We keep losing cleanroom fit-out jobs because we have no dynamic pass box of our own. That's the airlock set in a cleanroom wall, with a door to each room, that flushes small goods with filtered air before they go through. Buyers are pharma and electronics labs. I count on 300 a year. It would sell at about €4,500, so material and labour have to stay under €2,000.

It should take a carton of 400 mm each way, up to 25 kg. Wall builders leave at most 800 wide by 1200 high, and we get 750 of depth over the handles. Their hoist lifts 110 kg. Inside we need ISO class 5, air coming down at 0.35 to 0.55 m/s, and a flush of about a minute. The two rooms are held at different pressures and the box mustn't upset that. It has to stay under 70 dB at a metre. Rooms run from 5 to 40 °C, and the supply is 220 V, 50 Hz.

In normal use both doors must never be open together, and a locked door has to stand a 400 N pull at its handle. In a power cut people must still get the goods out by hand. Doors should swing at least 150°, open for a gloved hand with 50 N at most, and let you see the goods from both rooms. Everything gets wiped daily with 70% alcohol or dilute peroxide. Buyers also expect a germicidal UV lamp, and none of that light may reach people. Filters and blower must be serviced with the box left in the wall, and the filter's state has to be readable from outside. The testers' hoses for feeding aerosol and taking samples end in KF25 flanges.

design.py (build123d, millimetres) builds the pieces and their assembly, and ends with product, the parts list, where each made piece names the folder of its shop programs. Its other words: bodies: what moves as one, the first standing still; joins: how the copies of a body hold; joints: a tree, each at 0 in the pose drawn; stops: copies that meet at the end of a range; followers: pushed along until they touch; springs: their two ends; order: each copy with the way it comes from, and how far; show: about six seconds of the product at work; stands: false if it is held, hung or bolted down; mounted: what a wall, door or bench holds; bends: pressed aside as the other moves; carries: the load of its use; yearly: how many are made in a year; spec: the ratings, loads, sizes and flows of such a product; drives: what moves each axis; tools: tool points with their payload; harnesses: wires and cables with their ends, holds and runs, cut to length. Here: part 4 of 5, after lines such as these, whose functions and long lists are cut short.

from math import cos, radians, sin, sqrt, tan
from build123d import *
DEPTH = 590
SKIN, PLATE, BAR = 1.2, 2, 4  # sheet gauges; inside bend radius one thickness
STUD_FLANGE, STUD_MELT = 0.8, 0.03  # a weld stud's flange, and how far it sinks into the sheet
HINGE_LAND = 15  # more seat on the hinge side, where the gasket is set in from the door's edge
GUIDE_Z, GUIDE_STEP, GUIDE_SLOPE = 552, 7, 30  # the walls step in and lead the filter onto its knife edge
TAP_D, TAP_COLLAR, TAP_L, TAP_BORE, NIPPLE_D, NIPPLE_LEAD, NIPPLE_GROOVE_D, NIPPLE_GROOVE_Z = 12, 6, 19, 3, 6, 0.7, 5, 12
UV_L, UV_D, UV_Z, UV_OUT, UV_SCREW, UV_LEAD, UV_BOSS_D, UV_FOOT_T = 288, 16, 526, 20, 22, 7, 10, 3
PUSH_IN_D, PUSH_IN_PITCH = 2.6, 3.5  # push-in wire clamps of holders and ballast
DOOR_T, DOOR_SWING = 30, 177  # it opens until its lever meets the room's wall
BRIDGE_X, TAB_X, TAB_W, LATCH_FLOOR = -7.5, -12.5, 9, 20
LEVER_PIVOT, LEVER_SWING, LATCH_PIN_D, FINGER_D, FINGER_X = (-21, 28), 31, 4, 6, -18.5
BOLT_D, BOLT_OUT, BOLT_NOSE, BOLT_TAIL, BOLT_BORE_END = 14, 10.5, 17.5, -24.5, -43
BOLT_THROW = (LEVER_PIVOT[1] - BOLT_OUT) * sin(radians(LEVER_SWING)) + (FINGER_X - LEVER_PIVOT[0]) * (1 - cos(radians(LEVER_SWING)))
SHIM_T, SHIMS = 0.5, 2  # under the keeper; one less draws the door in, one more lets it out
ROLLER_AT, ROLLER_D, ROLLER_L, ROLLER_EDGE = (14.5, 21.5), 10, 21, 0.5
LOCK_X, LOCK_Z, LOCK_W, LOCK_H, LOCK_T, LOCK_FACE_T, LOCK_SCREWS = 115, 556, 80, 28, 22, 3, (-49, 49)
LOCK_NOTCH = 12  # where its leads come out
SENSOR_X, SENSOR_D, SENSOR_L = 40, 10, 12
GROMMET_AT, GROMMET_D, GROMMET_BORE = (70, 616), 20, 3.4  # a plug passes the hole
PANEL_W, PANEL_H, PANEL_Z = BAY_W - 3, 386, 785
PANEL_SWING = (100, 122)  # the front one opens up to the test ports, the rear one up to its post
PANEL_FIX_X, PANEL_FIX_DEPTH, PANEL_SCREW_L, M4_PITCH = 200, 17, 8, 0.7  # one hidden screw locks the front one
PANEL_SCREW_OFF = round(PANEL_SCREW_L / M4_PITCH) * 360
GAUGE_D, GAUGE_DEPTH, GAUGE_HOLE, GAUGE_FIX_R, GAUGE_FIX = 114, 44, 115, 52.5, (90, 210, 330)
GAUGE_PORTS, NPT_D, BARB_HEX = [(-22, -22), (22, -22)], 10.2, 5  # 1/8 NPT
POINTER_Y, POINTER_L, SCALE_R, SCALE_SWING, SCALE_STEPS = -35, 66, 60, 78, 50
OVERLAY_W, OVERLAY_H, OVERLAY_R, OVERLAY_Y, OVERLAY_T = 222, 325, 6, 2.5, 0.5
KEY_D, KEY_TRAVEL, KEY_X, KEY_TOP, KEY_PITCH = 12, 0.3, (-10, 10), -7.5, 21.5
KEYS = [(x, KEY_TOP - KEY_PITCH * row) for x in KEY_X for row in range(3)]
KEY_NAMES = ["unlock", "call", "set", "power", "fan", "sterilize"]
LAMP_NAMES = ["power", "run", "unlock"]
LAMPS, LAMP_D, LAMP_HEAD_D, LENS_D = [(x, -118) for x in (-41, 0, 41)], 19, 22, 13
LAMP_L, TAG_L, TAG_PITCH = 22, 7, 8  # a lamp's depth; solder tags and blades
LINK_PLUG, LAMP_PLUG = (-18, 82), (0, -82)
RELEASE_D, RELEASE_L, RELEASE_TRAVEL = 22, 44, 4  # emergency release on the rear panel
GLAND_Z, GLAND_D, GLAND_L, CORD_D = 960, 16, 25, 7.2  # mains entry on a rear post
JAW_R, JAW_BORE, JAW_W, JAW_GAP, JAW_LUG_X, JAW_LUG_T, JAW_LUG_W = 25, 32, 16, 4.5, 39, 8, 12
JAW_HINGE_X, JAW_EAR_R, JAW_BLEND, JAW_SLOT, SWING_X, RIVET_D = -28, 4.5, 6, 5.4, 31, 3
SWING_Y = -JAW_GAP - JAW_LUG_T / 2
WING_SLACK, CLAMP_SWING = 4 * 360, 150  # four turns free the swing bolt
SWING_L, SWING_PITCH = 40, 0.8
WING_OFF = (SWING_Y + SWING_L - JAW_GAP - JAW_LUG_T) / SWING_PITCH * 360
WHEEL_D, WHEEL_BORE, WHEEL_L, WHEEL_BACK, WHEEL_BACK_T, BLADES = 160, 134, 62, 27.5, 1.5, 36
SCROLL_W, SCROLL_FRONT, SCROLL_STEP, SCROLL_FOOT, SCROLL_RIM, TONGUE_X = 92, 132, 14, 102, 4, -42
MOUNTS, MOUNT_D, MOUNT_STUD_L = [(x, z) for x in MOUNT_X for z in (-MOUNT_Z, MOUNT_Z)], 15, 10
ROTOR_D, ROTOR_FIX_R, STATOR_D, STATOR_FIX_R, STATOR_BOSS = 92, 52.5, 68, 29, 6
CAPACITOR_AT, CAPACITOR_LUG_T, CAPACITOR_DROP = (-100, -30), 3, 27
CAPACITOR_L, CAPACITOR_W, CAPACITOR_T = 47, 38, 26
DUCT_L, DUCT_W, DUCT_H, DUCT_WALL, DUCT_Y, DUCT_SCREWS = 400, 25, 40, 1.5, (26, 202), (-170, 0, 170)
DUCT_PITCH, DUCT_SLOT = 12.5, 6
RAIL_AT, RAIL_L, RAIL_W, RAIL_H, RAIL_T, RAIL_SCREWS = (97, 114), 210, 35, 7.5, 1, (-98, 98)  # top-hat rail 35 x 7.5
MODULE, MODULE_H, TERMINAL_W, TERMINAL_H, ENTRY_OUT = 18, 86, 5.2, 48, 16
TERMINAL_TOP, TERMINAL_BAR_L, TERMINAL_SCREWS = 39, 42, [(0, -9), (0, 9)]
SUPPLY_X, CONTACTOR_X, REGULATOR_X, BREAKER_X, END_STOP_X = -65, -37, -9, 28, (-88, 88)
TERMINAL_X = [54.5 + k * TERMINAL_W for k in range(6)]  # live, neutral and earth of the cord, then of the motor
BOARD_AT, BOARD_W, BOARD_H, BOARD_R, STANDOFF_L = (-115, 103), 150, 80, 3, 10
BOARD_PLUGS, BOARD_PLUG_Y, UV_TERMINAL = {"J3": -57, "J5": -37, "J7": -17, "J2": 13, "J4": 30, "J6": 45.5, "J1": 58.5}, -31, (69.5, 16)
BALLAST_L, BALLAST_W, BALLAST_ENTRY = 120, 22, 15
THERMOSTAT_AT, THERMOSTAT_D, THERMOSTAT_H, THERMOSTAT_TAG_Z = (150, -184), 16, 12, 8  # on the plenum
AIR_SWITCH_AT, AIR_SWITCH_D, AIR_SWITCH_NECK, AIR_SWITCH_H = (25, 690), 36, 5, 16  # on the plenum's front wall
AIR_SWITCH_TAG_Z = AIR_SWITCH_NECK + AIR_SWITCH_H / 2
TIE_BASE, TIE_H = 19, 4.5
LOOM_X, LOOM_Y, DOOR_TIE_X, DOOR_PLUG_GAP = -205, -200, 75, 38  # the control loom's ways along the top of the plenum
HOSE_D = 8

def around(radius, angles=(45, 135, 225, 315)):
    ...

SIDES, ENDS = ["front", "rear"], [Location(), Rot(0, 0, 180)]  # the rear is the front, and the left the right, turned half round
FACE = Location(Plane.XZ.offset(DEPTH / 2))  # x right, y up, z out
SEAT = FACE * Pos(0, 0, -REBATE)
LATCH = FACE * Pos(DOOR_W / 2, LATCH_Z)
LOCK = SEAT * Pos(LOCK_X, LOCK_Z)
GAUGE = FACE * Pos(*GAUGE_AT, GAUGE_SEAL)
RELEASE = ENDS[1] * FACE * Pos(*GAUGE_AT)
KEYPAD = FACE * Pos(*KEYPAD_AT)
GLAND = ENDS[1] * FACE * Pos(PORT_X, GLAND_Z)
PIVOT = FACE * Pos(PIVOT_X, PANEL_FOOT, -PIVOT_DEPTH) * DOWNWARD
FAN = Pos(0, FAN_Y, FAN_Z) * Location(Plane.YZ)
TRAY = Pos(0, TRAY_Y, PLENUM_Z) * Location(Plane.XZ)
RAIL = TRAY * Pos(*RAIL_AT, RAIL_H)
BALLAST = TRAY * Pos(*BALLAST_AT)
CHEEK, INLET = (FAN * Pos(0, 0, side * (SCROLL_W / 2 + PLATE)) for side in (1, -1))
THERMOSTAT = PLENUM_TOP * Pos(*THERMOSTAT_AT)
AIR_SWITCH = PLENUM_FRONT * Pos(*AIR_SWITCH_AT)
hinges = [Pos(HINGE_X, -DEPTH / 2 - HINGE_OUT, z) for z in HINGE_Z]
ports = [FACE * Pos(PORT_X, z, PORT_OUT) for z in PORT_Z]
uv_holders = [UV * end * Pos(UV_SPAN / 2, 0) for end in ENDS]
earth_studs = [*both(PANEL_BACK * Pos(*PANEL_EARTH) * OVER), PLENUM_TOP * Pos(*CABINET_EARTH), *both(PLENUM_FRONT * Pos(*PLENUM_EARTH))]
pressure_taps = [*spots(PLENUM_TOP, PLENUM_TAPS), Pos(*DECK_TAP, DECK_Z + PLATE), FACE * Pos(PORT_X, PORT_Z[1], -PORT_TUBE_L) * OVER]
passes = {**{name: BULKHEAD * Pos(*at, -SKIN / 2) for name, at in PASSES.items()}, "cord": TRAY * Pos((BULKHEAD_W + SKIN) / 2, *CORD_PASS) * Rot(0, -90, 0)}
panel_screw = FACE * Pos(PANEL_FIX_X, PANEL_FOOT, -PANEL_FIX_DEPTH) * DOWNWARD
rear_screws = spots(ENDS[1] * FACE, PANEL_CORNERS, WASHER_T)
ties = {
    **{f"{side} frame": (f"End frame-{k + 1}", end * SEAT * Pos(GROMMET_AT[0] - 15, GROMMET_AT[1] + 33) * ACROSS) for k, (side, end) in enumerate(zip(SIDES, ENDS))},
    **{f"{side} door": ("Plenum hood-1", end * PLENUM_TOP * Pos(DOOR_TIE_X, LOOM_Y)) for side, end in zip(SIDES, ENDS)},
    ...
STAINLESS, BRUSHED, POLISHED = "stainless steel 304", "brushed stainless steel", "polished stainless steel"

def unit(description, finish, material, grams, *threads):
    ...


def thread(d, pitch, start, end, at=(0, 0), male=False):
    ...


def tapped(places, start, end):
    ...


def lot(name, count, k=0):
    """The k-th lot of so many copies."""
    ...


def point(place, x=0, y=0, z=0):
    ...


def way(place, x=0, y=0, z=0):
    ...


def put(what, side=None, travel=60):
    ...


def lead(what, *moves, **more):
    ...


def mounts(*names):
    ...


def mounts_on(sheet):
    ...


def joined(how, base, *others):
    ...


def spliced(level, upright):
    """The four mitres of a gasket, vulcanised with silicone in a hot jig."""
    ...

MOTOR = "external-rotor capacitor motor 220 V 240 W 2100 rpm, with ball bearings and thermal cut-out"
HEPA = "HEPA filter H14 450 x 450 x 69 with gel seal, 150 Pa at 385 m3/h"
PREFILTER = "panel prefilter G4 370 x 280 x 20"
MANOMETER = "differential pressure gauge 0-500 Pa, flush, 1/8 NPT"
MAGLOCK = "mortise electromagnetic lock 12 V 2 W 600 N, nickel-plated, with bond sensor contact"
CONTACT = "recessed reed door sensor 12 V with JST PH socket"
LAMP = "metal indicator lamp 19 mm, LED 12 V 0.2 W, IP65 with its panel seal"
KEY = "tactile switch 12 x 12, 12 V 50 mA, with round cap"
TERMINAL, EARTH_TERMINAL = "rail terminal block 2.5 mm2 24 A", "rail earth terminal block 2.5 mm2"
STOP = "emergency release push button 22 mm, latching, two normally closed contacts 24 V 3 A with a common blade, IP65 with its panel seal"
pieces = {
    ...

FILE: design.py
    "Window pane": unit("toughened glass pane 311 x 316 x 5, ground edges", "clear", "glass", 1200),

    "HEPA frame": unit(HEPA, "aluminium", "aluminium 6063-T6", 1200),
    "HEPA gel": unit(HEPA, "#4f9bd8 plastic", "silicone gel", 230),
    "HEPA pack": unit(HEPA, "white paint", "glass-fibre paper", 1200),
    "Prefilter frame": unit(PREFILTER, "aluminium", "aluminium 6063-T6", 140),
    "Prefilter mat": unit(PREFILTER, "white felt", "felt", 40),
    "UV tube": unit("germicidal UV lamp T5 G5 56 V 8 W, 288 long", "#d9dcf5 plastic", "quartz glass", 30),
    "UV holder": unit("lamp holder G5 250 V 2 A, with spring contacts", "white plastic", "PBT-GF30 V0", 10),
    "UV ballast": unit("electronic ballast 220 V 8 W", "white plastic", "PC V0", 70),
    "Fan motor stator": unit(MOTOR, "aluminium", "steel", 1150, *tapped(around(STATOR_FIX_R), 0, -9)),
    "Fan motor rotor": unit(MOTOR, "black paint", "steel", 750, *tapped(around(ROTOR_FIX_R), WHEEL_BACK - SCROLL_W / 2, -13)),
    "Fan wheel": unit("forward-curved blower wheel 160 x 62, balanced", "zinc steel", "galvanised steel DX51D", 370),
    "Capacitor": unit("motor run capacitor 6 uF 450 V", "black plastic", "PBT-GF30 V0", 55),
    "Lock magnet": unit(MAGLOCK, "chrome", "steel", 380),
    "Armature": unit("armature plate 74 x 26 x 8 for a 600 N lock, nickel-plated", "chrome", "steel", 120),
    "Door sensor": unit(CONTACT, "white plastic", "ABS", 3),
    "Sensor magnet": unit("magnet in a 10 mm snap-in capsule", "white plastic", "ABS", 4),
    "Display": unit("backlit LCD module 40 x 60, 5 V 0.2 W", "#35525c plastic", "glass", 25),
    "Key switch": unit(KEY, "black plastic", "PA6", 1),
    "Key cap": unit(KEY, "#587294 plastic", "ABS", 0.7),
    "Lamp body": unit(LAMP, "chrome", STAINLESS, 16, thread(LAMP_D, 1, 0, -14, male=True)),
    "Red lens": unit(LAMP, "#d81434 plastic", "PC", 0.6),
    "Green lens": unit(LAMP, "#17a078 plastic", "PC", 0.6),
    "Lamp nut": unit("panel nut M19 x 1", "chrome", "brass C360", 3, thread(LAMP_D, 1, 0, 3)),
    "Release switch": unit(STOP, "black plastic", "PA6", 25, thread(RELEASE_D, 1, 0, -16, male=True)),
    "Release button": unit(STOP, "#c8201e plastic", "PA6", 12),

    "Release nut": unit("panel nut M22 x 1", "black plastic", "PA6", 2, thread(RELEASE_D, 1, 0, 5)),
    "Gauge case": unit(MANOMETER, "#66717b paint", "aluminium A380", 450, *tapped(around(GAUGE_FIX_R, GAUGE_FIX), -GAUGE_DEPTH, 9 - GAUGE_DEPTH),
                       *[thread(NPT_D, 0.941, -GAUGE_DEPTH, 10 - GAUGE_DEPTH, at) for at in GAUGE_PORTS]),
    "Gauge dial": unit(MANOMETER, "white paint", "aluminium 5052-H32", 22),
    "Gauge pointer": unit(MANOMETER, "#3a1c20 paint", "aluminium 5052-H32", 0.3),
    "Pointer stop": unit(MANOMETER, "black plastic", "PA6", 0.1),
    "Gauge mask": unit(MANOMETER, "#c4c4cc plastic", "acrylic", 5),
    "Gauge window": unit(MANOMETER, "clear", "acrylic", 20),
    "Zero adjuster": unit(MANOMETER, "stainless steel", STAINLESS, 2),
    "Hose barb": unit("hose barb 1/8 NPT x 5", "brass", "brass C360", 10, thread(NPT_D, 0.941, 0, -7, male=True)),
    "DIN rail": unit("top-hat rail EN 60715 35 x 7.5, 210 long", "zinc steel", "steel", 75),
    "Power supply": unit("DIN-rail power supply 220 V to 12 V 24 W", "dark grey plastic", "PC V0", 120),
    "Speed regulator": unit("DIN-rail fan speed regulator 220 V 1.5 A", "light grey plastic", "PC V0", 120),
    "Contactor": unit("modular contactor, one pole, 220 V 9 A, coil 12 V 2 W", "light grey plastic", "PC V0", 130),
    "Thermostat": unit("bimetal thermostat with stud M4, opens at 70 C, 24 V 1 A", "black plastic", "PPS-GF40", 8, thread(4, 0.7, 0, -6, male=True)),
    "Air pressure switch": unit("air pressure switch with port M5, closes at 80 Pa, gold contact 24 V 20 mA", "black plastic", "PBT-GF30", 18, thread(5, 0.8, 0, -6, male=True)),
    "Breaker": unit("circuit breaker and isolator, two poles, 220 V 6 A", "white plastic", "PC V0", 220),
    "Terminal": unit(TERMINAL, "grey plastic", "PA6 V0", 3),
    "Terminal bar": unit(TERMINAL, "brass", "brass C260", 5),
    "Earth terminal": unit(EARTH_TERMINAL, "#7fb030 plastic", "PA6 V0", 3),
    "Earth terminal bar": unit(EARTH_TERMINAL, "brass", "brass C260", 9),
    "Rail end stop": unit("rail end stop", "grey plastic", "PA6 V0", 7),
    "Tie mount": unit("self-adhesive cable tie mount 19 x 19", "white plastic", "PA6", 1),
    "Wiring duct": unit("slotted wiring duct 25 x 40 with cover", "grey plastic", "PVC", 65),
    "Duct cover": unit("slotted wiring duct 25 x 40 with cover", "grey plastic", "PVC", 25),
}

ABOVE, BELOW, LEFT, RIGHT, FRONT, REAR = [0, 0, 1], [0, 0, -1], [-1, 0, 0], [1, 0, 0], [0, -1, 0], [0, 1, 0]
SIDE_PANELS = ["Left side-1", "Right side-1"]
GAUGE_PARTS = ["Gauge case-1", "Gauge dial-1", *lot("Pointer stop", 2), "Gauge mask-1", "Gauge window-1", "Zero adjuster-1"]
PANEL_FITTINGS = [[*GAUGE_PARTS, "Gauge gasket-1", *lot("Gauge lug", 3), *lot("Gauge screw", 3), *lot("Hose barb", 2), "Catch striker-1"], ["Release switch-1", "Release nut-1"]]
PANEL_SCREWS = [{"front panel screw": (panel_screw, ["Panel screw-1"])},
                {f"rear panel {name} screw": (place, [f"Panel screw-{n + 2}", f"Panel washer-{n + 1}"]) for n, (name, place) in enumerate(zip(("lower", "upper"), rear_screws))}]
OUTLET_SEALS = lot("Outlet gasket", 4)

bodies = {"cabinet": [], "fan": ["Fan motor rotor-1", "Fan wheel-1", *lot("Wheel screw with thread lock", 4)], "pointer": ["Gauge pointer-1"], "release": ["Release button-1"]}
joints = [
    {"name": "fan", "type": "hinge", "on": "cabinet", "moves": "fan", "at": point(FAN), "axis": RIGHT},
    {"name": "pointer", "type": "hinge", "on": "front panel", "moves": "pointer", "at": point(GAUGE, 0, POINTER_Y), "axis": REAR, "range": [0, SCALE_SWING], "holds_by": "load"},
    {"name": "release", "type": "slide", "on": "rear panel", "moves": "release", "at": point(RELEASE), "axis": FRONT, "range": [0, RELEASE_TRAVEL]},
]
stops, followers, springs, bends = [], [], [], []

# Seams are TIG- or laser-welded airtight, backing plates stitched by laser along their edges, ledges spot-welded, and studs welded by capacitor discharge.
joins = [
    *joined("weld", "Liner-1", *lot("End frame", 2), *lot("Prefilter pocket", 2), *lot("Floor bearer", 2), "Deck-1", "Lamp niche-1"),
    *joined("press", "Liner-1", *lot("Grille nut", 8)),
    *joined("press", "Lamp niche-1", *lot("Holder nut", 2)),
    *joined("weld", "Bulkhead-1", "Deck-1", "Plenum hood-1", "End frame-1", "Roof-1", *lot("Tray bush", 4)),
    *joined("weld", "Deck-1", *lot("End frame", 2), "Plenum hood-1", *lot("Plenum end", 2), *lot("Filter post", 4), *lot("Lock box", 2), "Pressure tap-3"),
    *joined("weld", "Plenum hood-1", *lot("Plenum end", 2), "Baffle-1", *lot("Pressure tap", 2), *lot("Earth stud", 5)[2:]),
    *joined("press", "Plenum hood-1", *lot("Mount nut", 4), "Thermostat nut-1", "Plenum nut-1"),
    *joined("glue", "Plenum hood-1", *OUTLET_SEALS), *spliced(OUTLET_SEALS[::2], OUTLET_SEALS[1::2]),
    *joined("weld", "End frame-1", "Panel lug-1", "Catch bush-1"),
    *joined("press", "Panel lug-1", "Lug nut-1"),
    *joined("weld", "Front panel-1", "Catch striker-1"),
    *joined("weld", "End frame-2", *lot("Panel post", 2)),
    *[[side, other, "weld"] for side in SIDE_PANELS for other in ("Base-1", "Roof-1", *lot("End frame", 2), *lot("Sill", 2), *lot("Top rail", 2))],
    *joined("weld", "Base-1", *lot("Sill", 2)),
    *joined("weld", "Roof-1", *lot("Top rail", 2)),
    *joined("weld", "Scroll wrap-1", "Inlet cheek-1", "Motor cheek-1"),
    *joined("weld", "Scroll foot-1", "Scroll wrap-1", "Inlet cheek-1", "Motor cheek-1"),
    *[["UV tube-1", holder, "snap"] for holder in lot("UV holder", 2)],  # pushed in, then given a quarter turn
    *joined("press", "Inlet cheek-1", *lot("Cheek nut", 4)),
    *joined("press", "Motor cheek-1", "Cheek nut-5"),
    *joined("press", "Tray-1", *lot("Standoff", 6), *lot("Tray clinch nut", 10)),
    *joined("snap", "Bulkhead-1", *lot("Bulkhead grommet", len(passes))),
    *joined("glue", "Front panel-1", "Gauge gasket-1"),
    *joined("snap", "DIN rail-1", "Power supply-1", "Speed regulator-1", "Contactor-1", "Breaker-1", *lot("Terminal", 4), *lot("Earth terminal", 2), *lot("Rail end stop", 2)),
    *joined("weld", "Left side-1", "Port backing-1"),
    *joined("weld", "Port tube-2", "Pressure tap-4"),
    *[[mount, sheet, "glue"] for mount, (sheet, _) in zip(lot("Tie mount", len(ties)), ties.values())],
]

# An opened clamp comes away whole and frees the cap; here its lower half and the cap stay on the ferrule
port_steps = [put("Port backing-1", REAR)]
for k, (name, port) in enumerate(zip(("injection", "sample"), ports)):
    jaw, swing, wing, n = f"{name} clamp", f"{name} swing bolt", f"{name} wing nut", k + 1
    bodies.update({jaw: [f"Clamp upper half-{n}"], swing: [f"Swing bolt-{n}"], wing: [f"Wing nut-{n}"]})
    joints += [
        {"name": swing, "type": "hinge", "on": "cabinet", "moves": swing, "at": point(port, SWING_X, SWING_Y), "axis": REAR, "range": [0, CLAMP_SWING], "after": {wing: WING_SLACK}, "holds_by": "hand"},
        {"name": wing, "type": "screw", "on": swing, "moves": wing, "at": point(port, SWING_X, JAW_R), "axis": ABOVE, "pitch": SWING_PITCH, "range": [0, WING_OFF], "comes_out": True},
        {"name": jaw, "type": "hinge", "on": "cabinet", "moves": jaw, "at": point(port, JAW_HINGE_X), "axis": FRONT, "range": [0, CLAMP_SWING], "after": {wing: WING_SLACK, swing: 90}, "holds_by": "hand"},
    ]
    joins += [
        *joined("weld", f"Port ferrule-{n}", "Left side-1", "Port backing-1", f"Port tube-{n}"),
        *joined("clamp", f"Clamp lower half-{n}", f"Port ferrule-{n}", f"Port cap-{n}")]
    nipple = [put("Pressure tap-4", REAR)] if name == "sample" else []
    port_steps += [{"group": f"{name} port", "steps": [put(f"Port ferrule-{n}"), put(f"Port tube-{n}", REAR), *nipple]}, put(f"@{name} port", FRONT, 200)]

pocket_steps, frame_steps, shell_steps, rail_steps, lock_steps, wall_steps, panel_steps, door_steps = ([] for _ in range(8))
for k, (side, end) in enumerate(zip(SIDES, ENDS)):
    def one(name):
        return f"{name}-{k + 1}"

    latch, out, inward, right, left = end * LATCH, way(end, y=-1), way(end, y=1), way(end, x=1), way(end, x=-1)
    door, lever, bolt, roller, panel = f"{side} door", f"{side} lever", f"{side} bolt", f"{side} roller", f"{side.title()} panel-1"
    flap, screws = f"{side} panel", PANEL_SCREWS[k]
    reached = [{lever: LEVER_SWING, door: 90}, {}][k]  # the front panel's screw lies in the door's opening
    ledges, tapes, panes, sealants = (lot(name, 2, k) for name in ("Glazing ledge", "Glazing tape", "Window pane", "Glazing sealant"))
    gaskets = lot("Door gasket level", 2, k) + lot("Door gasket upright", 2, k)
    bodies[door] = [*map(one, ("Door outer skin", "Door inner skin", "Door edge strip", "Window collar", "Latch backing", "Latch base", "Bolt bush", "Lever pin", "Sensor magnet",
                               "Armature", "Armature washer", "Armature gasket", "Armature cup", "Armature seat", "Armature nut", "Armature screw with locking patch")),
                    *ledges, *tapes, *panes, *sealants, *gaskets, *lot("Door backing", 2, k), *lot("Door hinge half", 2, k), *lot("Hinge bush", 2, k), *lot("Door screw", 6, k), *lot("Latch screw", 4, k)]
    bodies.update({lever: [one("Latch lever")], bolt: [one("Latch bolt"), one("Latch spring")], roller: [one("Keeper roller")]})
    bodies.update({screw: parts for screw, (_, parts) in screws.items()})
    bodies[flap] = [panel, *map(one, ("Pivot block", "Pivot screw with thread lock", "Earth stud", "Earth washer", "Earth nut",
                                      "Overlay", "Keypad membrane", "Keypad fascia", "Keypad board", "Display", "Green lens")),
                    *[copy for name in ("Keypad stud", "Keypad spacer", "Keypad nut", "Key switch") for copy in lot(name, 6, k)],
                    *lot("Lamp body", 3, k), *lot("Lamp nut", 3, k), *lot("Red lens", 2, k), *mounts_on(panel), *PANEL_FITTINGS[k]]
    joints += [
        # An open door also lifts off its pins
        {"name": door, "type": "hinge", "on": "cabinet", "moves": door, "at": point(end * hinges[0]), "axis": BELOW, "range": [0, DOOR_SWING], "after": {lever: LEVER_SWING}, "holds_by": "hand"},
        {"name": lever, "type": "hinge", "on": door, "moves": lever, "at": point(latch, LEVER_PIVOT[0], 0, LEVER_PIVOT[1]), "axis": ABOVE, "range": [0, LEVER_SWING]},
        {"name": bolt, "type": "slide", "on": door, "moves": bolt, "at": point(latch, BRIDGE_X, 0, BOLT_OUT), "axis": left, "range": [0, BOLT_THROW]},
        {"name": roller, "type": "hinge", "on": "cabinet", "moves": roller, "at": point(latch, ROLLER_AT[0], 0, ROLLER_AT[1]), "axis": ABOVE},
        *[{"name": screw, "type": "screw", "on": "cabinet", "moves": screw, "at": point(place), "axis": way(place, z=1), "pitch": M4_PITCH, "range": [0, PANEL_SCREW_OFF],
           "after": reached, "comes_out": True} for screw, (place, _) in screws.items()],
        {"name": flap, "type": "hinge", "on": "cabinet", "moves": flap, "at": point(end * PIVOT), "axis": BELOW, "range": [0, PANEL_SWING[k]],
         "after": {**reached, **dict.fromkeys(screws, PANEL_SCREW_OFF)}, "holds_by": "hand"},
    ]
    stops.append({"joint": flap, "at": 0, "between": [["Catch striker-1", "Catch magnet-1"], [panel, "Panel post-2"]][k]})
    stops += [{"joint": lever, "at": at, "between": [one("Latch lever"), one("Latch base")]} for at in (0, LEVER_SWING)]
    stops.append({"joint": door, "at": 0, "between": [one("Armature"), one("Lock magnet")]})  # the latch holds it there
    bends += [[gasket, one("End frame")] for gasket in gaskets]  # the frame flattens the hollow bulb
    bends.append([one("Panel gasket"), panel])  # as it swings, the edge by the pivots presses the foam 0.9 deeper
    followers.append({"joint": bolt, "between": [one("Latch bolt"), one("Latch lever")], "toward": -1})
    springs.append({"copy": one("Latch spring"), "from": [door, point(latch, BOLT_BORE_END, 0, BOLT_OUT)], "to": [bolt, point(latch, BOLT_TAIL, 0, BOLT_OUT)]})
    for name, at, cap in zip(KEY_NAMES, KEYS, lot("Key cap", 6, k)):
        key = f"{side} {name} key"
        bodies[key] = [cap]
        joints.append({"name": key, "type": "slide", "on": flap, "moves": key, "at": point(end * KEYPAD, *at), "axis": inward, "range": [0, KEY_TRAVEL]})

    joins += [
        *joined("weld", one("End frame"), one("Lock box"), one("Sill"), one("Top rail")),
        *joined("press", one("End frame"), *lot("Lock nut", 2, k)),
        *joined("snap", one("End frame"), one("Grommet"), one("Door sensor")),
        *joined("glue", one("End frame"), one("Panel gasket")),
        *joined("glue", one("Prefilter frame"), one("Prefilter gasket")),
        *joined("press", one("Prefilter pocket"), *lot("Clip standoff", 4, k)),
        *joined("weld", one("Top rail"), one("Panel pin")),
        *joined("weld", SIDE_PANELS[k], *lot("Jamb backing", 2, k), one("Pivot lug")),
        *joined("weld", SIDE_PANELS[1 - k], one("Keeper backing")),
        *joined("weld", one("Door outer skin"), one("Door inner skin"), ledges[0], one("Latch backing"), one("Armature seat"), *lot("Door backing", 2, k)),
        *joined("weld", one("Door inner skin"), ledges[1], one("Armature cup")),
        *joined("weld", one("Door edge strip"), one("Door outer skin"), one("Door inner skin")),
        *[[one("Window collar"), ledge, "weld"] for ledge in ledges],
        *joined("weld", one("Armature seat"), one("Latch backing")),
        *joined("snap", one("Door inner skin"), one("Sensor magnet")),
        *joined("glue", one("Door inner skin"), *gaskets),  # bedded in silicone sealant
        *spliced(gaskets[:2], gaskets[2:]),
        *joined("press", one("Armature seat"), one("Armature nut")),
        *[join for ledge, tape, pane in zip(ledges, tapes, panes) for join in joined("glue", tape, ledge, pane)],
        *[join for sealant, *faces in zip(sealants, ledges, panes, map(one, ("Door outer skin", "Door inner skin"))) for join in joined("glue", sealant, *faces)],
        *joined("glue", one("Armature washer"), one("Armature"), one("Armature cup")),
        *joined("glue", one("Armature"), one("Armature gasket")),
        *[[a, b, "press"] for a, b in zip(lot("Hinge pin", 2, k) + lot("Hinge bush", 2, k), lot("Frame hinge half", 2, k) + lot("Door hinge half", 2, k))],
        *joined("press", one("Latch base"), one("Lever pin"), one("Bolt bush")),
        *joined("press", one("Keeper"), one("Roller pin")),
        *joined("weld", panel, one("Earth stud"), one("Pivot block")),
        *joined("press", panel, *lot("Keypad stud", 6, k)),
        *joined("glue", panel, one("Overlay"), one("Keypad membrane")),
        *joined("glue", one("Keypad fascia"), one("Keypad membrane")),
        *[[lens, lamp, "glue"] for lens, lamp in zip((f"Red lens-{2 * k + 1}", one("Green lens"), f"Red lens-{2 * k + 2}"), lot("Lamp body", 3, k))],  # they come sealed in
        *joined("solder", one("Keypad board"), one("Display"), *lot("Key switch", 6, k)),
    ]

    panel_holds = [[put(["Panel lug-1", "Catch bush-1"], out), put("Lug nut-1", ABOVE)], [put(lot("Panel post", 2), out)]][k]
    frame_steps += [
        {"group": f"{side} frame", "steps": [put(one("End frame")), put(lot("Lock nut", 2, k), inward), *panel_holds]},
        put(f"@{side} frame", out, 100)]
    shell_steps += [
        {"group": f"{side} hinge side", "steps": [put(SIDE_PANELS[k]), put(lot("Jamb backing", 2, k), inward), put(f"Keeper backing-{2 - k}", out), put(one("Pivot lug"), right),
                                                 *(port_steps if side == "front" else [])]},
        put(f"@{side} hinge side", left, 150)]
    rail_steps += [
        put(one("Sill"), out),
        {"group": f"{side} rail", "steps": [put(one("Top rail")), put(one("Panel pin"), BELOW)]}, put(f"@{side} rail", out)]
    # The lock's leads are fed in at its cut-out, and out at the two open holes; then sensor, lock and grommet go in.
    lock_steps += [put([one("Panel gasket"), *mounts_on(one("End frame"))], out, 80), put(one("Door sensor"), out, 80), put(one("Lock magnet"), out, 80),
                   put([*lot("Lock screw", 2, k), one("Grommet")], out)]
    from_chamber = way(end, x=-100), way(end, y=-DEPTH)
    wall_steps += [
        {"group": f"prefilter {k + 1}", "steps": [put([one("Prefilter frame"), one("Prefilter mat")]), put(one("Prefilter gasket"), right)]},
        *[lead(what, *from_chamber) for what in (f"@prefilter {k + 1}", lot("Prefilter clip", 4, k), lot("Clip screw", 4, k), one("Return grille"), lot("Grille screw", 4, k))]]
    pocket_steps += [
        {"group": f"pocket {k + 1}", "steps": [put(one("Prefilter pocket")), put(lot("Clip standoff", 4, k), right)]}, put(lot("Grille nut", 4, k), right), put(f"@pocket {k + 1}", right)]
    instrument = [
        [put("Gauge gasket-1", out), put([*GAUGE_PARTS, "Gauge pointer-1"], out),
         put(lot("Gauge lug", 3), inward), put(lot("Gauge screw", 3) + lot("Hose barb", 2), inward)],
        [put(["Release switch-1", "Release button-1"], out), put("Release nut-1", inward)]][k]
    from_below = [0, 0, -20], way(end, y=-60)
    locking = [[lead("Panel screw-1", *from_below)], [put(lot("Panel washer", 2), out), put(lot("Panel screw", 3)[1:], out)]][k]
    panel_steps += [
        {"group": f"{side} keypad", "steps": [put(one("Keypad board")), put(one("Display"), out), put(lot("Key switch", 6, k) + lot("Key cap", 6, k), out)]},
        {"group": f"{side} panel", "steps": [
            put(panel), lead(one("Pivot block"), way(end, x=15), way(end, y=60)), put([["Earth stud-1", "Catch striker-1"], "Earth stud-2"][k], inward),
            put(lot("Keypad stud", 6, k), out), put(one("Overlay"), out), put([one("Keypad membrane"), *mounts_on(panel)], inward),
            # The earth nut is only run on here, and tightened over its lead as the panel is hung
            put([one("Keypad fascia"), one("Earth washer")], inward), put([*lot("Keypad spacer", 6, k), one("Earth nut")], inward),
            put(f"@{side} keypad", inward), put(lot("Keypad nut", 6, k), inward),
            put([*lot("Lamp body", 3, k), *lot("Red lens", 2, k), one("Green lens")], out), put(lot("Lamp nut", 3, k), inward), *instrument]},
        lead(f"@{side} panel", [0, 0, -6], way(end, y=-150), turn={"at": point(end * FACE, 0, PANEL_Z + PANEL_H / 2, -8), "axis": left, "angle": 6}),
        put(one("Pivot washer"), out), lead(one("Pivot screw with thread lock"), *from_below), *locking]
    lower_halves, upper_halves = lot("Frame hinge half", 2, k), lot("Door hinge half", 2, k)
    door_steps += [
        *[{"group": f"pinned {half}", "steps": [put(half), put(pintle, ABOVE, 30)]} for half, pintle in zip(lower_halves, lot("Hinge pin", 2, k))],
        *[{"group": f"bushed {half}", "steps": [put(half), put(bush, BELOW, 30)]} for half, bush in zip(upper_halves, lot("Hinge bush", 2, k))],
        {"group": f"{side} latch", "steps": [
            put(one("Latch base")), put(one("Bolt bush"), right), put(one("Latch spring"), right), put(one("Latch bolt"), right), put(one("Latch lever"), out), put(one("Lever pin"), ABOVE)]},
        {"group": f"{side} keeper", "steps": [put(one("Keeper")), put(one("Keeper roller"), left), put(one("Roller pin"), ABOVE)]},
        {"group": f"{side} inner skin", "steps": [put(one("Door inner skin")), put([ledges[1], one("Armature cup")], out), put(one("Door edge strip"), left)]},
        {"group": f"{side} gasket", "steps": [put(gaskets[0]), put(gaskets[2:], inward), put(gaskets[1], inward)]},
        {"group": f"{side} armature", "steps": [put(one("Armature")), put(one("Armature gasket"), out)]},
        {"group": f"{side} leaf", "steps": [
            put(one("Door outer skin")), put([ledges[0], one("Latch backing"), *lot("Door backing", 2, k)], inward),
            {"group": f"{side} seat", "steps": [put(one("Armature seat")), put(one("Armature nut"), out)]}, put(f"@{side} seat", inward),
            put(one("Window collar"), inward), put(f"@{side} inner skin", inward),
            put(tapes[0], out), put(panes[0], out), put(tapes[1], inward), put(panes[1], inward),
            put([one("Armature washer"), one("Sensor magnet")], inward), put(f"@{side} armature", inward), put(one("Armature screw with locking patch"), inward),
            {"put": sealants, "in_place": "poured"}, put(f"@{side} gasket", inward),
            *[put(f"@bushed {half}", left) for half in upper_halves], put(lot("Door screw", 6, k), left),
            put(f"@{side} latch", out), put(lot("Latch screw", 4, k), out)]},
        *[put(f"@pinned {half}", out) for half in lower_halves], lead(lot("Jamb screw", 6, k), way(end, x=30), way(end, y=-60)),
        lead(f"@{side} leaf", [0, 0, 30], way(end, y=-100), turn={"at": point(end * hinges[0]), "axis": BELOW, "angle": 90}),
        # The shims set the gasket's squeeze; then, with the door open, the armature's screw is set.
        *[put(shim, right) for shim in lot("Keeper shim", SHIMS, k)], put(f"@{side} keeper", out), put(lot("Keeper screw", 4, k), out)]

order = [
    put("Liner-1"), *pocket_steps,
    {"group": "niche", "steps": [put("Lamp niche-1"), put(lot("Holder nut", 2), LEFT)]}, put("@niche", LEFT), put(lot("Floor bearer", 2), BELOW),
    {"group": "plenum", "steps": [
        put("Plenum hood-1"), lead("Plenum nut-1", [0, 20, 0], [0, 0, -100]), put([*lot("Mount nut", 4), "Thermostat nut-1", "Baffle-1"], BELOW, 100),
        put("Plenum end-1", RIGHT), put("Plenum end-2", LEFT),
        {"group": "deck", "steps": [put("Deck-1"), put(lot("Lock box", 2), BELOW)]},
        put("@deck", BELOW), put([*lot("Pressure tap", 3), *lot("Earth stud", 5)[2:]], ABOVE)]},
    put("@plenum", ABOVE, 150), *frame_steps, put(lot("Filter post", 4), BELOW, 130),
    {"group": "bulkhead", "steps": [put("Bulkhead-1"), put(lot("Tray bush", 4), FRONT, 160)]}, put("@bulkhead", ABOVE, 400),
    *shell_steps, put("Base-1", BELOW), put("Roof-1", ABOVE), *rail_steps,
    lead(["Thermostat-1", *mounts("front door", "front fork", "front pivot")], [0, 0, 30], [0, -DEPTH, 0]), put("Air pressure switch-1", FRONT, 100),
    lead(mounts("rear door", "rear fork", "rear pivot", "loom 1", "loom 2"), [0, 0, 30], [0, DEPTH, 0]),
    lead(mounts("UV 1", "UV 2"), [-20, 0, 0], [0, 0, 160], [100, 0, 0], [0, DEPTH, 0]), lead(mounts_on("Right side-1"), [-150, 0, -60], [0, DEPTH, 0]),
    {"group": "blower", "steps": [
        put("Motor cheek-1"), put("Cheek nut-5", LEFT), put("Scroll wrap-1", LEFT),
        {"group": "inlet cheek", "steps": [put("Inlet cheek-1"), put(lot("Cheek nut", 4), RIGHT)]}, put("@inlet cheek", LEFT), put("Scroll foot-1", BELOW),
        {"group": "motor and wheel", "steps": [put(["Fan motor stator-1", "Fan motor rotor-1"]), put("Fan wheel-1", LEFT, 80), put(lot("Wheel screw with thread lock", 4), LEFT, 80)]},
        put("@motor and wheel", LEFT, 120), put([*lot("Motor screw with thread lock", 4), "Capacitor-1", *mounts_on("Motor cheek-1")], RIGHT), put("Capacitor screw with thread lock-1", RIGHT),
        *[lead(what, [-9, 0, 0], [0, 0, 13], [-40, 0, 0]) for what in ("Inlet ring-1", "Inlet guard-1")], put(lot("Inlet screw with thread lock", 4), LEFT)]},
    {"group": "outlet gasket", "steps": [put(OUTLET_SEALS[0]), put(OUTLET_SEALS[1::2], ABOVE), put(OUTLET_SEALS[2], ABOVE)]},
    *[lead(what, [0, 0, 30], [0, 400, 0]) for what in ("@outlet gasket", lot("Rubber mount", 4))],
    lead("@blower", [0, 0, MOUNT_STUD_L + 1], [0, 400, 0]), lead(lot("Blower nut", 4), [0, 0, 12], [0, 400, 0]),
    {"group": "tray", "steps": [
        put("Tray-1"), put(lot("Standoff", 6) + lot("Tray clinch nut", 10), REAR),
        put(["DIN rail-1", *lot("Wiring duct", 2), "UV ballast-1", "Main board-1"], FRONT),
        put(lot("Rail screw", 2) + lot("Duct screw", 6) + lot("Ballast screw", 2) + lot("Board screw", 6), FRONT),
        *[put(name, FRONT) for name in ("Power supply-1", "Speed regulator-1", "Contactor-1", "Breaker-1")],
        *[put(list(block), FRONT) for name, count in (("Terminal", 4), ("Earth terminal", 2)) for block in zip(lot(name, count), lot(f"{name} bar", count))],
        put(lot("Rail end stop", 2), FRONT)]},
    lead("@tray", [0, 0, 15], [0, -400, 0]), put(lot("Tray screw", 4), FRONT, 200),
    lead("Earth washer-3", [0, 0, 20], [0, -150, 0]), lead("Earth nut-3", [0, 0, 20], [0, -150, 0]),
    *[put(f"{name}-{k + 4}", way(end, y=-1), 100) for name in ("Earth washer", "Earth nut") for k, end in enumerate(ENDS)],
    put("Mains gland-1", REAR), lead("Gland nut-1", [0, -80, 0], [-150, 0, -60], [0, 200, 0]),
    put("Catch washer-1", FRONT), put("Catch magnet-1", FRONT),
    *lock_steps, lead(lot("Bulkhead grommet", 2), [0, -105, 0], [20, 0, 0], [0, -150, 0]), lead("Bulkhead grommet-3", [0, -105, 0], [-20, 0, 0], [0, -150, 0]),
    lead("Bulkhead grommet-4", [-20, 0, 0], [0, -200, 0]), lead(lot("Duct cover", 2), [0, -10, 0], [0, 0, 20], [0, -200, 0]), *wall_steps,
    # The lamp goes in first: filter and diffuser pass it, here as at each change.
    *[lead(what, [80, 0, 0], [0, 0, -60], [0, -DEPTH, 0]) for what in (lot("UV holder", 2), lot("Holder screw", 2), "UV tube-1")],
    *[lead(what, [0, 0, -250], [HINGE_LAND - GUIDE_STEP - 1, 0, 0], [0, -DEPTH, 0])
      for what in (["HEPA frame-1", "HEPA gel-1", "HEPA pack-1"], lot("Filter clamp", 4), lot("Filter nut", 4), lot("Levelling nut", 4), "Diffuser-1", lot("Dome nut", 4))],
    *panel_steps, *door_steps,
    put(lot("Centring ring", 2), FRONT), put(lot("Port O-ring", 2), FRONT), put(lot("Port cap", 2), FRONT),
    # A clamp comes riveted, and is folded round its flanges whole
    lead(lot("Clamp lower half", 2), [0, 0, -28], [0, -40, 0]), lead(lot("Clamp upper half", 2), [0, 0, 28], [0, -40, 0]), put(lot("Swing bolt", 2), RIGHT, 30),
    put(lot("Clamp rivet", 2) + lot("Swing rivet", 2), FRONT), put(lot("Wing nut", 2), ABOVE, 25),
]


# ---------------------------------------------------------------- wiring
LOWER, UPPER = 0, 1
LIVE, NEUTRAL, SWITCHED, EARTH = "0.75 mm2 brown", "0.75 mm2 blue", "0.75 mm2 black", "1.5 mm2 green-yellow"


def end_on(copy, by, place, at=(0, 0, 0), out=(0, 0, 1), row=(1, 0, 0), **more):
    return {"on": copy, "by": by, "at": point(place, *at), "out": way(place, *out), "row": way(place, *row), **more}


def rail_clamp(copy, x, level, height=MODULE_H):
    side = 2 * level - 1
    return end_on(copy, "ferrule", RAIL, (x, side * height / 2, ENTRY_OUT), (0, side, 0))


def unit_clamps(copy, level, *names):
    """The left and the right clamp of a modular unit."""
    x, modules = {"Power supply-1": (SUPPLY_X, 2), "Contactor-1": (CONTACTOR_X, 1), "Speed regulator-1": (REGULATOR_X, 2), "Breaker-1": (BREAKER_X, 2)}[copy]
    return {name: rail_clamp(copy, x + side * modules * MODULE / 4, level) for name, side in zip(names, (-1, 1))}


def terminal_clamps(group, level, *names):
    """Live, neutral and earth terminal of the cord (0) or of the motor (1)."""
    blocks = [*lot("Terminal bar", 2, group), f"Earth terminal bar-{group + 1}"]
    return {name: rail_clamp(copy, x, level, TERMINAL_BAR_L) for name, copy, x in zip(names, blocks, TERMINAL_X[3 * group:])}


def earth_ring(n, out):
    return end_on(f"Earth stud-{n}", "ring M4", earth_studs[n - 1], (0, 0, STUD_FLANGE), out, (0, 0, 1))


def main_plug(ref, **more):
    return {"board": "Main board-1", "ref": ref, **more}


def tied(bundle_d, *names):
    return {name: {"tie": mounts(name)[0], "at": point(ties[name][1], z=TIE_H + bundle_d / 2), "along": way(ties[name][1], x=1)} for name in names}


def passing(name):
    """Through the bulkhead; the grommet goes in once the cable is laid."""
    copy = f"Bulkhead grommet-{list(passes).index(name) + 1}"
    return {"pass": {"by": copy, "at": point(passes[name]), "along": way(passes[name], z=1), "after": copy}}


def in_duct(level, x, up=0, out=RAIL_H + ENTRY_OUT):
    return point(TRAY, x, DUCT_Y[level] + up, out)


def forks(level, **places):
    return {name: {"at": in_duct(level, x, 5 * (2 * level - 1)), "along": RIGHT} for name, x in places.items()}


def slot(level, n, out=RAIL_H + ENTRY_OUT):
    """Squarely in through the n-th slot from the middle, in the duct's wall toward the rail."""
    return [in_duct(level, n * DUCT_PITCH, (1 - 2 * level) * (DUCT_W / 2 + step), out) for step in (5, -7)]


def dressed(*runs, **more):
    return [{"via": run, "dressed": True, **more} for run in runs]


def ducted(level, *runs):
    return [{**run, "in": f"Wiring duct-{level + 1}"} for run in dressed(*runs)]


def covered(cover, *runs):
    return [{"via": run, "cover": cover} for run in runs]


def tap_nipple(n):
    return end_on(f"Pressure tap-{n}", "fitting", pressure_taps[n - 1], (0, 0, TAP_COLLAR))


def hose(name, after, tap, far, length, *points):
    return {"name": name, "after": after, "ends": {"tap": tap_nipple(tap), "far": far}, "runs": [["tap", length, *points, "far"]],
            "cables": [{"kind": "PU hose 8x5", "d": HOSE_D, "from": "tap", "to": "far"}]}  # soft PU tube, pushed over the nipples


def gauge_barb(k):
    return end_on(f"Hose barb-{k + 1}", "fitting", GAUGE, (*GAUGE_PORTS[k], -GAUGE_DEPTH - BARB_HEX), (0, 0, -1))


def door_plug(k, toward, mate):
    """One half of the plug pair between a door's leads and the control loom."""
    side = 2 * k - 1
    place = ties[f"{SIDES[k]} door"][1] * Pos(side * DOOR_PLUG_GAP, 0, TIE_H + 2)
    return {"by": "JST SM 4", "at": point(place), "out": way(place, x=side * toward), "row": way(place, y=1), "mates": mate}


harnesses = [
    {"name": "Breaker feed", "after": "Rail end stop-1",
     "ends": {**terminal_clamps(0, LOWER, "L", "N"), **unit_clamps("Breaker-1", LOWER, "breaker N", "breaker L")},
     "runs": dressed(["L", *slot(LOWER, 12), *slot(LOWER, 11)[::-1], "breaker L"],
                     ["N", *slot(LOWER, 13), in_duct(LOWER, 160, -4), in_duct(LOWER, 115, -4), *slot(LOWER, 9)[::-1], "breaker N"]),
     "wires": [["L", "L.1", "breaker L.1", "1 mm2 brown", 1.4], ["N", "N.1", "breaker N.1", "1 mm2 blue", 1.4]]},

    {"name": "Mains distribution", "after": "Rail end stop-1",
     "ends": {**unit_clamps("Breaker-1", UPPER, "breaker N", "breaker L"), **unit_clamps("Speed regulator-1", UPPER, "regulator L", "regulator N"),
              **unit_clamps("Contactor-1", UPPER, "contactor in", "contactor out"), **unit_clamps("Power supply-1", UPPER, "supply L", "supply N"),
              "relay": main_plug("J8"), "ballast": end_on("UV ballast-1", "spring", BALLAST, (BALLAST_L / 2, 0, BALLAST_ENTRY), (1, 0, 0), (0, 1, 0), pitch=PUSH_IN_PITCH)},
     "holds": forks(UPPER, a=125, b=87.5, c=62.5, d=12.5, e=0),
     "runs": [*ducted(UPPER, ["a", "b", "c", "d", "e"]),
              *dressed(["breaker L", *slot(UPPER, 11), "a"], ["breaker N", *slot(UPPER, 9), "a"], ["regulator N", *slot(UPPER, 8), "b"], ["regulator L", *slot(UPPER, 6), "b"],
                       ["contactor out", *slot(UPPER, 5, 31), "b"], ["contactor in", *slot(UPPER, 4), "c"], ["supply N", *slot(UPPER, 3, 16), "c"], ["supply L", *slot(UPPER, 2), "d"],
                       ["relay", point(TRAY, -DUCT_PITCH, BOARD_AT[1] + UV_TERMINAL[1], 15), *slot(UPPER, -1), "e"], ["ballast", *slot(UPPER, -2, 15), "e"])],
     "wires": [["L", "breaker L.1", "contactor in.1", LIVE, 1.4], ["L", "contactor in.1", "supply L.1", LIVE, 0.3], ["L", "supply L.1", "relay.2", LIVE, 0.1],
               ["N", "breaker N.1", "regulator N.1", NEUTRAL, 1.4], ["N", "regulator N.1", "supply N.1", NEUTRAL, 0.3], ["N", "supply N.1", "ballast.2", NEUTRAL, 0.1],
               ["L_FAN", "contactor out.1", "regulator L.1", SWITCHED, 1.1], ["L_UV", "relay.1", "ballast.1", SWITCHED, 0.1]]},

    {"name": "Regulator output", "after": "Rail end stop-1",
     "ends": {**unit_clamps("Speed regulator-1", LOWER, "regulator N", "regulator U"), **terminal_clamps(1, LOWER, "U", "N")},
     "runs": dressed(["regulator U", *slot(LOWER, 8, 14), *slot(LOWER, 13, 14)[::-1], "U"],
                     ["regulator N", *slot(LOWER, 6, 14), in_duct(LOWER, 78, -4, 14), in_duct(LOWER, 172, -4, 14), *slot(LOWER, 14, 14)[::-1], "N"]),
     "wires": [["U", "regulator U.1", "U.1", SWITCHED, 1.1], ["N", "regulator N.1", "N.1", NEUTRAL, 1.1]]},

    {"name": "Mains cord", "after": "Gland nut-1",
     "ends": {"plug": {"by": "open", "at": point(GLAND, z=GLAND_L + 40), "out": way(GLAND, z=-1)},  # the cord goes on for 3 m to its plug
              "jacket": {"by": "strip", "at": in_duct(UPPER, 188, 5, 31), "along": LEFT}, **terminal_clamps(0, UPPER, "L", "N", "PE")},
     "holds": {"gland": {"by": "Mains gland-1", "at": point(GLAND, z=GLAND_L / 2), "along": way(GLAND, z=1)}, **tied(CORD_D, "cord 1", "cord 2"), **passing("cord")},
     "runs": [["plug", 53, "gland", 170, "cord 1", 185, "cord 2", 198, [305, -135, 940], "pass", 51, "jacket"],
              *dressed(["jacket", in_duct(UPPER, 152, 7, 26), *slot(UPPER, 12)[::-1], "L"], ["jacket", in_duct(UPPER, 152, 7, 33), *slot(UPPER, 12, 31)[::-1], "N"],
                       ["jacket", in_duct(UPPER, 145, 8, 31), in_duct(UPPER, 145, 8, 12), in_duct(UPPER, 162, 8, 12), *slot(UPPER, 13, 12)[::-1], "PE"])],  # earth lets go last
     "cables": [{"kind": "3x1 mains cord H05VV-F", "d": CORD_D, "from": "plug", "to": "jacket",
                 "cores": [["L", "1", "1", "brown", 1.4], ["N", "2", "2", "blue", 1.4], ["PE", "3", "3", "green-yellow", 0]]}],
     "wires": [["L", "jacket.1", "L.1", "1 mm2 brown", 1.4], ["N", "jacket.2", "N.1", "1 mm2 blue", 1.4], ["PE", "jacket.3", "PE.1", "1 mm2 green-yellow"]]},

    {"name": "Blower", "after": "Tray screw-1",
     "ends": {"motor": end_on("Fan motor stator-1", "lead", FAN, (0, 0, SCROLL_W / 2 + STATOR_BOSS)), **terminal_clamps(1, UPPER, "U", "N", "PE"),
              "capacitor": end_on("Capacitor-1", "spade 4.8", CHEEK * Pos(*CAPACITOR_AT), (-CAPACITOR_L / 2, -CAPACITOR_DROP, CAPACITOR_T / 2), (-1, 0, 0), (0, 0, 1), pitch=TAG_PITCH)},
     "holds": {**tied(6.5, "motor 1"), **passing("motor"), "a": {"at": in_duct(UPPER, 198, 5, 16), "along": RIGHT}},
     "runs": [*covered("sleeve", ["motor", 130, [78, 62, 835], "motor 1", 250, [85, -65, 858], [195, -68, 915], "pass", 46, "a"]), ["motor 1", 120, [61, -72, 805], "capacitor"],
              *dressed(*[["a", in_duct(UPPER, n * DUCT_PITCH + 2, 6, out), *slot(UPPER, n, out)[::-1], name] for name, n, out in (("U", 13, 17), ("N", 14, 21), ("PE", 14, 13))])],
     "wires": [["U", "U.1", "capacitor.1", SWITCHED, 1.1], ["U", "capacitor.1", "motor.1", SWITCHED, 0.8], ["Z", "capacitor.2", "motor.2", LIVE, 0.6],
               ["N", "N.1", "motor.3", NEUTRAL, 1.1], ["PE", "PE.1", "motor.4", "0.75 mm2 green-yellow"]]},

    {"name": "UV lamp", "after": "Tray screw-1",
     "ends": {"ballast": end_on("UV ballast-1", "spring", BALLAST, (-BALLAST_L / 2, 0, BALLAST_ENTRY), (-1, 0, 0), (0, 1, 0), pitch=PUSH_IN_PITCH),
              **{f"holder {k + 1}": end_on(f"UV holder-{k + 1}", "spring", holder, (UV_LEAD, 0, -UV_FOOT_T), (0, 0, -1), (0, 1, 0), pitch=PUSH_IN_PITCH) for k, holder in enumerate(uv_holders)}},
     "holds": {**tied(6.6, "UV 1", "UV 2"), **passing("UV")},
     "runs": covered("sleeve", ["holder 1", 230, [-282, 115, 526], [-272, 30, 548], "UV 1"], ["holder 2", 230, [-282, -115, 526], [-272, -30, 548], "UV 1"],
                     ["UV 1", 112, [-249, 0, 660], "UV 2", 250, [-222, -45, 850], "pass", 68, "ballast"]),
     "wires": [[f"CATHODE_{k + 1}{pin}", f"ballast.{2 * k + pin}", f"holder {k + 1}.{pin}", "0.5 mm2 white 600 V", 0.15] for k in range(2) for pin in (1, 2)]},

    {"name": "Cabinet earth", "after": "Tray screw-1",
     "ends": {"terminal": rail_clamp("Earth terminal bar-1", TERMINAL_X[2], LOWER, TERMINAL_BAR_L), "stud": earth_ring(3, (1, 0, 0))},
     "runs": dressed(["terminal", *slot(LOWER, 13, 32), in_duct(LOWER, 215, 0, 32), [228, -175, 732], [228, -200, 723], "stud"]),
     "wires": [["PE", "terminal.1", "stud.1", EARTH]]},

    hose("Gauge high hose", "Duct cover-1", 1, gauge_barb(0), 370, [-192, -192, 790], [-203, -195, 855], [-170, -198, 895], [-137, -200, 860], [-143, -203, 805]),
    hose("Gauge low hose", "Duct cover-1", 3, gauge_barb(1), 430, [-130, -236, 715], [-60, -228, 745], [-30, -215, 800], [-62, -203, 842], [-100, -202, 808]),
    hose("Sample hose", "Rubber mount-1", 2, tap_nipple(4), 285, [-200, 12, 795], [-275, -50, 826]),
]

DOOR_CORES = [("VLOCK", "violet", 0.17), ("{}_LOCK", "grey", 0.17), ("{}_REED", "white", 0.001), ("GND", "black", 0.001)]

LINK_CORES = [("+12V", "red", 0.18), ("{}_TX>LINK_RX", "yellow", 0.001), ("{}_RX>LINK_TX", "white", 0.001), ("GND", "black", 0.18)]
RELEASE_CORES = [("VLOCK", "violet", 0.34), ("+12V", "red", 0.55), ("VCOIL", "orange", 0.2)]


def pins(end, *numbers):
    return [f"{end}.{n}" for n in numbers]


def signals(k, cores, starts, ends):
    return [[net.format(SIDES[k].upper()), a, b, f"AWG24 {colour}", amps] for (net, colour, amps), a, b in zip(cores, starts, ends)]


def control_loom(k, bundle_d, holds, runs, ends=(), wires=()):
    """From the main board to the keypad and the door of one end."""
    keyed, side, end = "by a label, and by the reach of its branch", SIDES[k], ENDS[k]
    over = [f"{side} pivot", (270, 295)[k], point(end, -165, -215, 735), point(end, -200, -250, 800), f"{side} panel 1", 180, point(end, -160, -286, 932), f"{side} panel 2",
            200, point(end, 50, -270, 930), point(end, 95, -250, 895), "keypad"]
    return {"name": f"{side.title()} control", "after": "Lock screw-4",
            "holds": {**holds, **tied(bundle_d, f"{side} fork", f"{side} pivot", f"{side} panel 1", f"{side} panel 2")}, "runs": runs + covered("grey braid", over),
            "ends": {"link": main_plug(f"J{k + 2}", keyed=keyed), "lock": main_plug(f"J{k + 4}", keyed=keyed), "keypad": {"board": f"Keypad board-{k + 1}", "ref": "J1"},
                     "pair": door_plug(k, 1, f"{side.title()} door.pair"), **dict(ends)},
            "wires": [*signals(k, LINK_CORES, pins("link", 1, 2, 3, 4), pins("keypad", 1, 3, 2, 4)), *signals(k, DOOR_CORES, pins("lock", 1, 2, 4, 5), pins("pair", 1, 2, 3, 4)), *wires]}


harnesses += [
    {"name": "Control supply", "after": "Rail end stop-1",
     "ends": {"inlet": main_plug("J1"), **unit_clamps("Power supply-1", LOWER, "supply plus", "supply minus")},
     "holds": forks(LOWER, a=10),
     "runs": dressed(["inlet", *slot(LOWER, -5, 15), in_duct(LOWER, -35, -3, 17), "a"], ["supply plus", *slot(LOWER, 2), "a"], ["supply minus", *slot(LOWER, 3), "a"]),
     "wires": [["VIN", "supply plus.1", "inlet.1", "0.5 mm2 red", 1], ["GND", "supply minus.1", "inlet.2", "0.5 mm2 black", 1]]},

    # The coil's 12 V leads end beside the regulator's mains wires: a sleeve is their second insulation.
    {"name": "Contactor coil", "after": "Rail end stop-1",
     "ends": {"fan": main_plug("J6"), **unit_clamps("Contactor-1", LOWER, "coil plus", "coil minus"),
              "thermostat": end_on("Thermostat-1", "spade 4.8", THERMOSTAT, (-THERMOSTAT_D / 2, 0, THERMOSTAT_TAG_Z), (-1, 0, 0), (0, 1, 0), pitch=TAG_PITCH, after="Tray screw-1"),
              "air": end_on("Air pressure switch-1", "spade 4.8", AIR_SWITCH, (-AIR_SWITCH_D / 2, 0, AIR_SWITCH_TAG_Z), (-1, 0, 0), (0, 1, 0), pitch=TAG_PITCH, after="Tray screw-1")},
     "holds": {name: {"at": in_duct(LOWER, x, -3, 33), "along": RIGHT} for name, x in (("a", 32), ("b", -40))},
     "runs": dressed(["fan", *slot(LOWER, -6, 33), in_duct(LOWER, -58, 0, 34), "b"], ["b", "a"], ["coil plus", *slot(LOWER, 4, 31), "a"], ["coil minus", *slot(LOWER, 5, 31), "a"],
                     ["a", *[in_duct(LOWER, 7 * DUCT_PITCH, up, 33) for up in (-3, -19)], point(THERMOSTAT, -45, 0, THERMOSTAT_TAG_Z), "thermostat"],
                     ["b", *[in_duct(LOWER, -2 * DUCT_PITCH, up, out) for up, out in ((-3, 33), (-19, 33), (-19, 50), (-11, 68), (-11, 101), (-56, 101))], "air"], cover="sleeve"),
     "wires": [["VCOIL", "fan.1", "thermostat.1", "AWG22 orange", 0.17], ["VCOOL", "thermostat.2", "coil plus.1", "AWG22 orange", 0.17],
               ["FAN_COIL", "fan.2", "coil minus.1", "AWG22 grey", 0.17],
               ["VCOOL", "coil plus.1", "air.1", "AWG22 orange", 0.001], ["AIR", "air.2", "fan.3", "AWG22 white", 0.001]]},  # a twin ferrule at the coil

    control_loom(0, 5.5, forks(LOWER, a=-72),
                 [*dressed(["lock", *slot(LOWER, -7, 32), "a"], ["link", *slot(LOWER, -8, 32), "a"],
                           ["a", *[in_duct(LOWER, -4 * DUCT_PITCH, up) for up in (-3, -21)], [-4 * DUCT_PITCH, LOOM_Y, 726], "front fork"],
                           ["a", *[in_duct(LOWER, -5 * DUCT_PITCH, up) for up in (-5, -21)], [-5 * DUCT_PITCH, LOOM_Y, 726], "front pivot"]), ["front fork", 27, "pair"]]),

    control_loom(1, 7, {**forks(LOWER, a=-190), **passing("loom"), **tied(7, "loom 1", "loom 2")},
                 [*dressed(["stop", *slot(LOWER, -11, 32), "a"], ["lock", *slot(LOWER, -12, 32), "a"], ["link", *slot(LOWER, -14, 32), "a"]),
                  *covered("grey braid", ["a", 57, "pass", 72, "loom 1", 182, "loom 2", 105, "rear fork", 285, [-113, 185, 725], [-60, 183, 724], "rear pivot"],
                           ["rear panel 1", 245, [172, 258, 920], [145, 215, 875], [130, 203, 820], "button"]), ["rear fork", 27, "pair"]],
                 {"stop": main_plug("J7"), "button": end_on("Release switch-1", "spade 2.8", RELEASE, (0, 0, -RELEASE_L), (0, 0, -1), pitch=TAG_PITCH)},
                 signals(1, RELEASE_CORES, pins("stop", 1, 2, 3), pins("button", 1, 2, 3))),
]

for k, (side, end) in enumerate(zip(SIDES, ENDS)):
    n = k + 1
    harnesses += [
        # Door sensor and bond contact are in series: a door counts as shut only while its lock holds it.
        {"name": f"{side.title()} door", "after": f"Panel gasket-{n}",
         "ends": {"magnet": end_on(f"Lock magnet-{n}", "lead", end * LOCK, ((LOCK_NOTCH - LOCK_W) / 2, LOCK_H / 2 - LOCK_NOTCH, LOCK_NOTCH / 2 - LOCK_T), (0, 1, 0)),
                  "sensor": end_on(f"Door sensor-{n}", "JST PH 2", end * SEAT, (SENSOR_X, LOCK_Z, -SENSOR_L), (0, 0, -1)),
                  "pair": door_plug(k, -1, f"{side.title()} control.pair")},
         "holds": {"grommet": {"by": f"Grommet-{n}", "at": point(end * SEAT, *GROMMET_AT, -PLATE / 2), "along": way(end, y=1), "after": f"Grommet-{n}"},
                   "fork": {"at": point(end * SEAT * Pos(*GROMMET_AT), 0, -16, -18), "along": ABOVE}, **tied(4, f"{side} frame", f"{side} door")},
         "runs": [["magnet", 85, point(end, 105, -240, 580), "fork"], ["sensor", 115, point(end, 20, -235, 565), point(end, 35, -240, 585), "fork"],
                  ["fork", 30, "grommet", 55, point(end, 66, -274, 620), f"{side} frame"],
                  *covered("sleeve", [f"{side} frame", (150, 130)[k], point(end, 55, -256, 680), point(end, (100, 50)[k], -222, 722), f"{side} door"]), [f"{side} door", 27, "pair"]],
         "wires": [*signals(k, DOOR_CORES, ["magnet.1", "magnet.2", "sensor.1", "magnet.4"], pins("pair", 1, 2, 3, 4)),
                   [f"{side.upper()}_BOND", "sensor.2", "magnet.3", "AWG24 green", 0.001]]},
        {"name": f"{side.title()} lamps", "after": f"Lamp nut-{3 * n}",
         "ends": {"board": {"board": f"Keypad board-{n}", "ref": "J2"},
                  **{name: end_on(lamp, "solder", end * KEYPAD, (*at, OVERLAY_T - LAMP_L - TAG_L), (0, 0, -1), pitch=TAG_PITCH) for name, lamp, at in zip(LAMP_NAMES, lot("Lamp body", 3, k), LAMPS)}},
         "runs": covered("twisted", *[["board", 80, point(end * KEYPAD, 0.6 * x, (y + LAMP_PLUG[1]) / 2, -52), name] for name, (x, y) in zip(LAMP_NAMES, LAMPS)]),
         "wires": [[net, f"board.{2 * m + pin}", f"{name}.{pin}", f"AWG24 {colour}", 0.02]
                   for m, name in enumerate(LAMP_NAMES) for pin, net, colour in ((1, "+12V", "red"), (2, f"{name.upper()}_LAMP", "grey"))]},
        {"name": f"{side.title()} panel earth", "after": "Tray screw-1",
         "ends": {"cabinet": earth_ring(k + 4, (0, 1, 0)), "panel": earth_ring(n, (0, 1, 0))},
         "runs": [["cabinet", 200, point(end, -195, -235, 745), point(end, -190, -270, 735), "panel"]],
         "wires": [["PE", "cabinet.1", "panel.1", f"{EARTH} flex"]]},
    ]
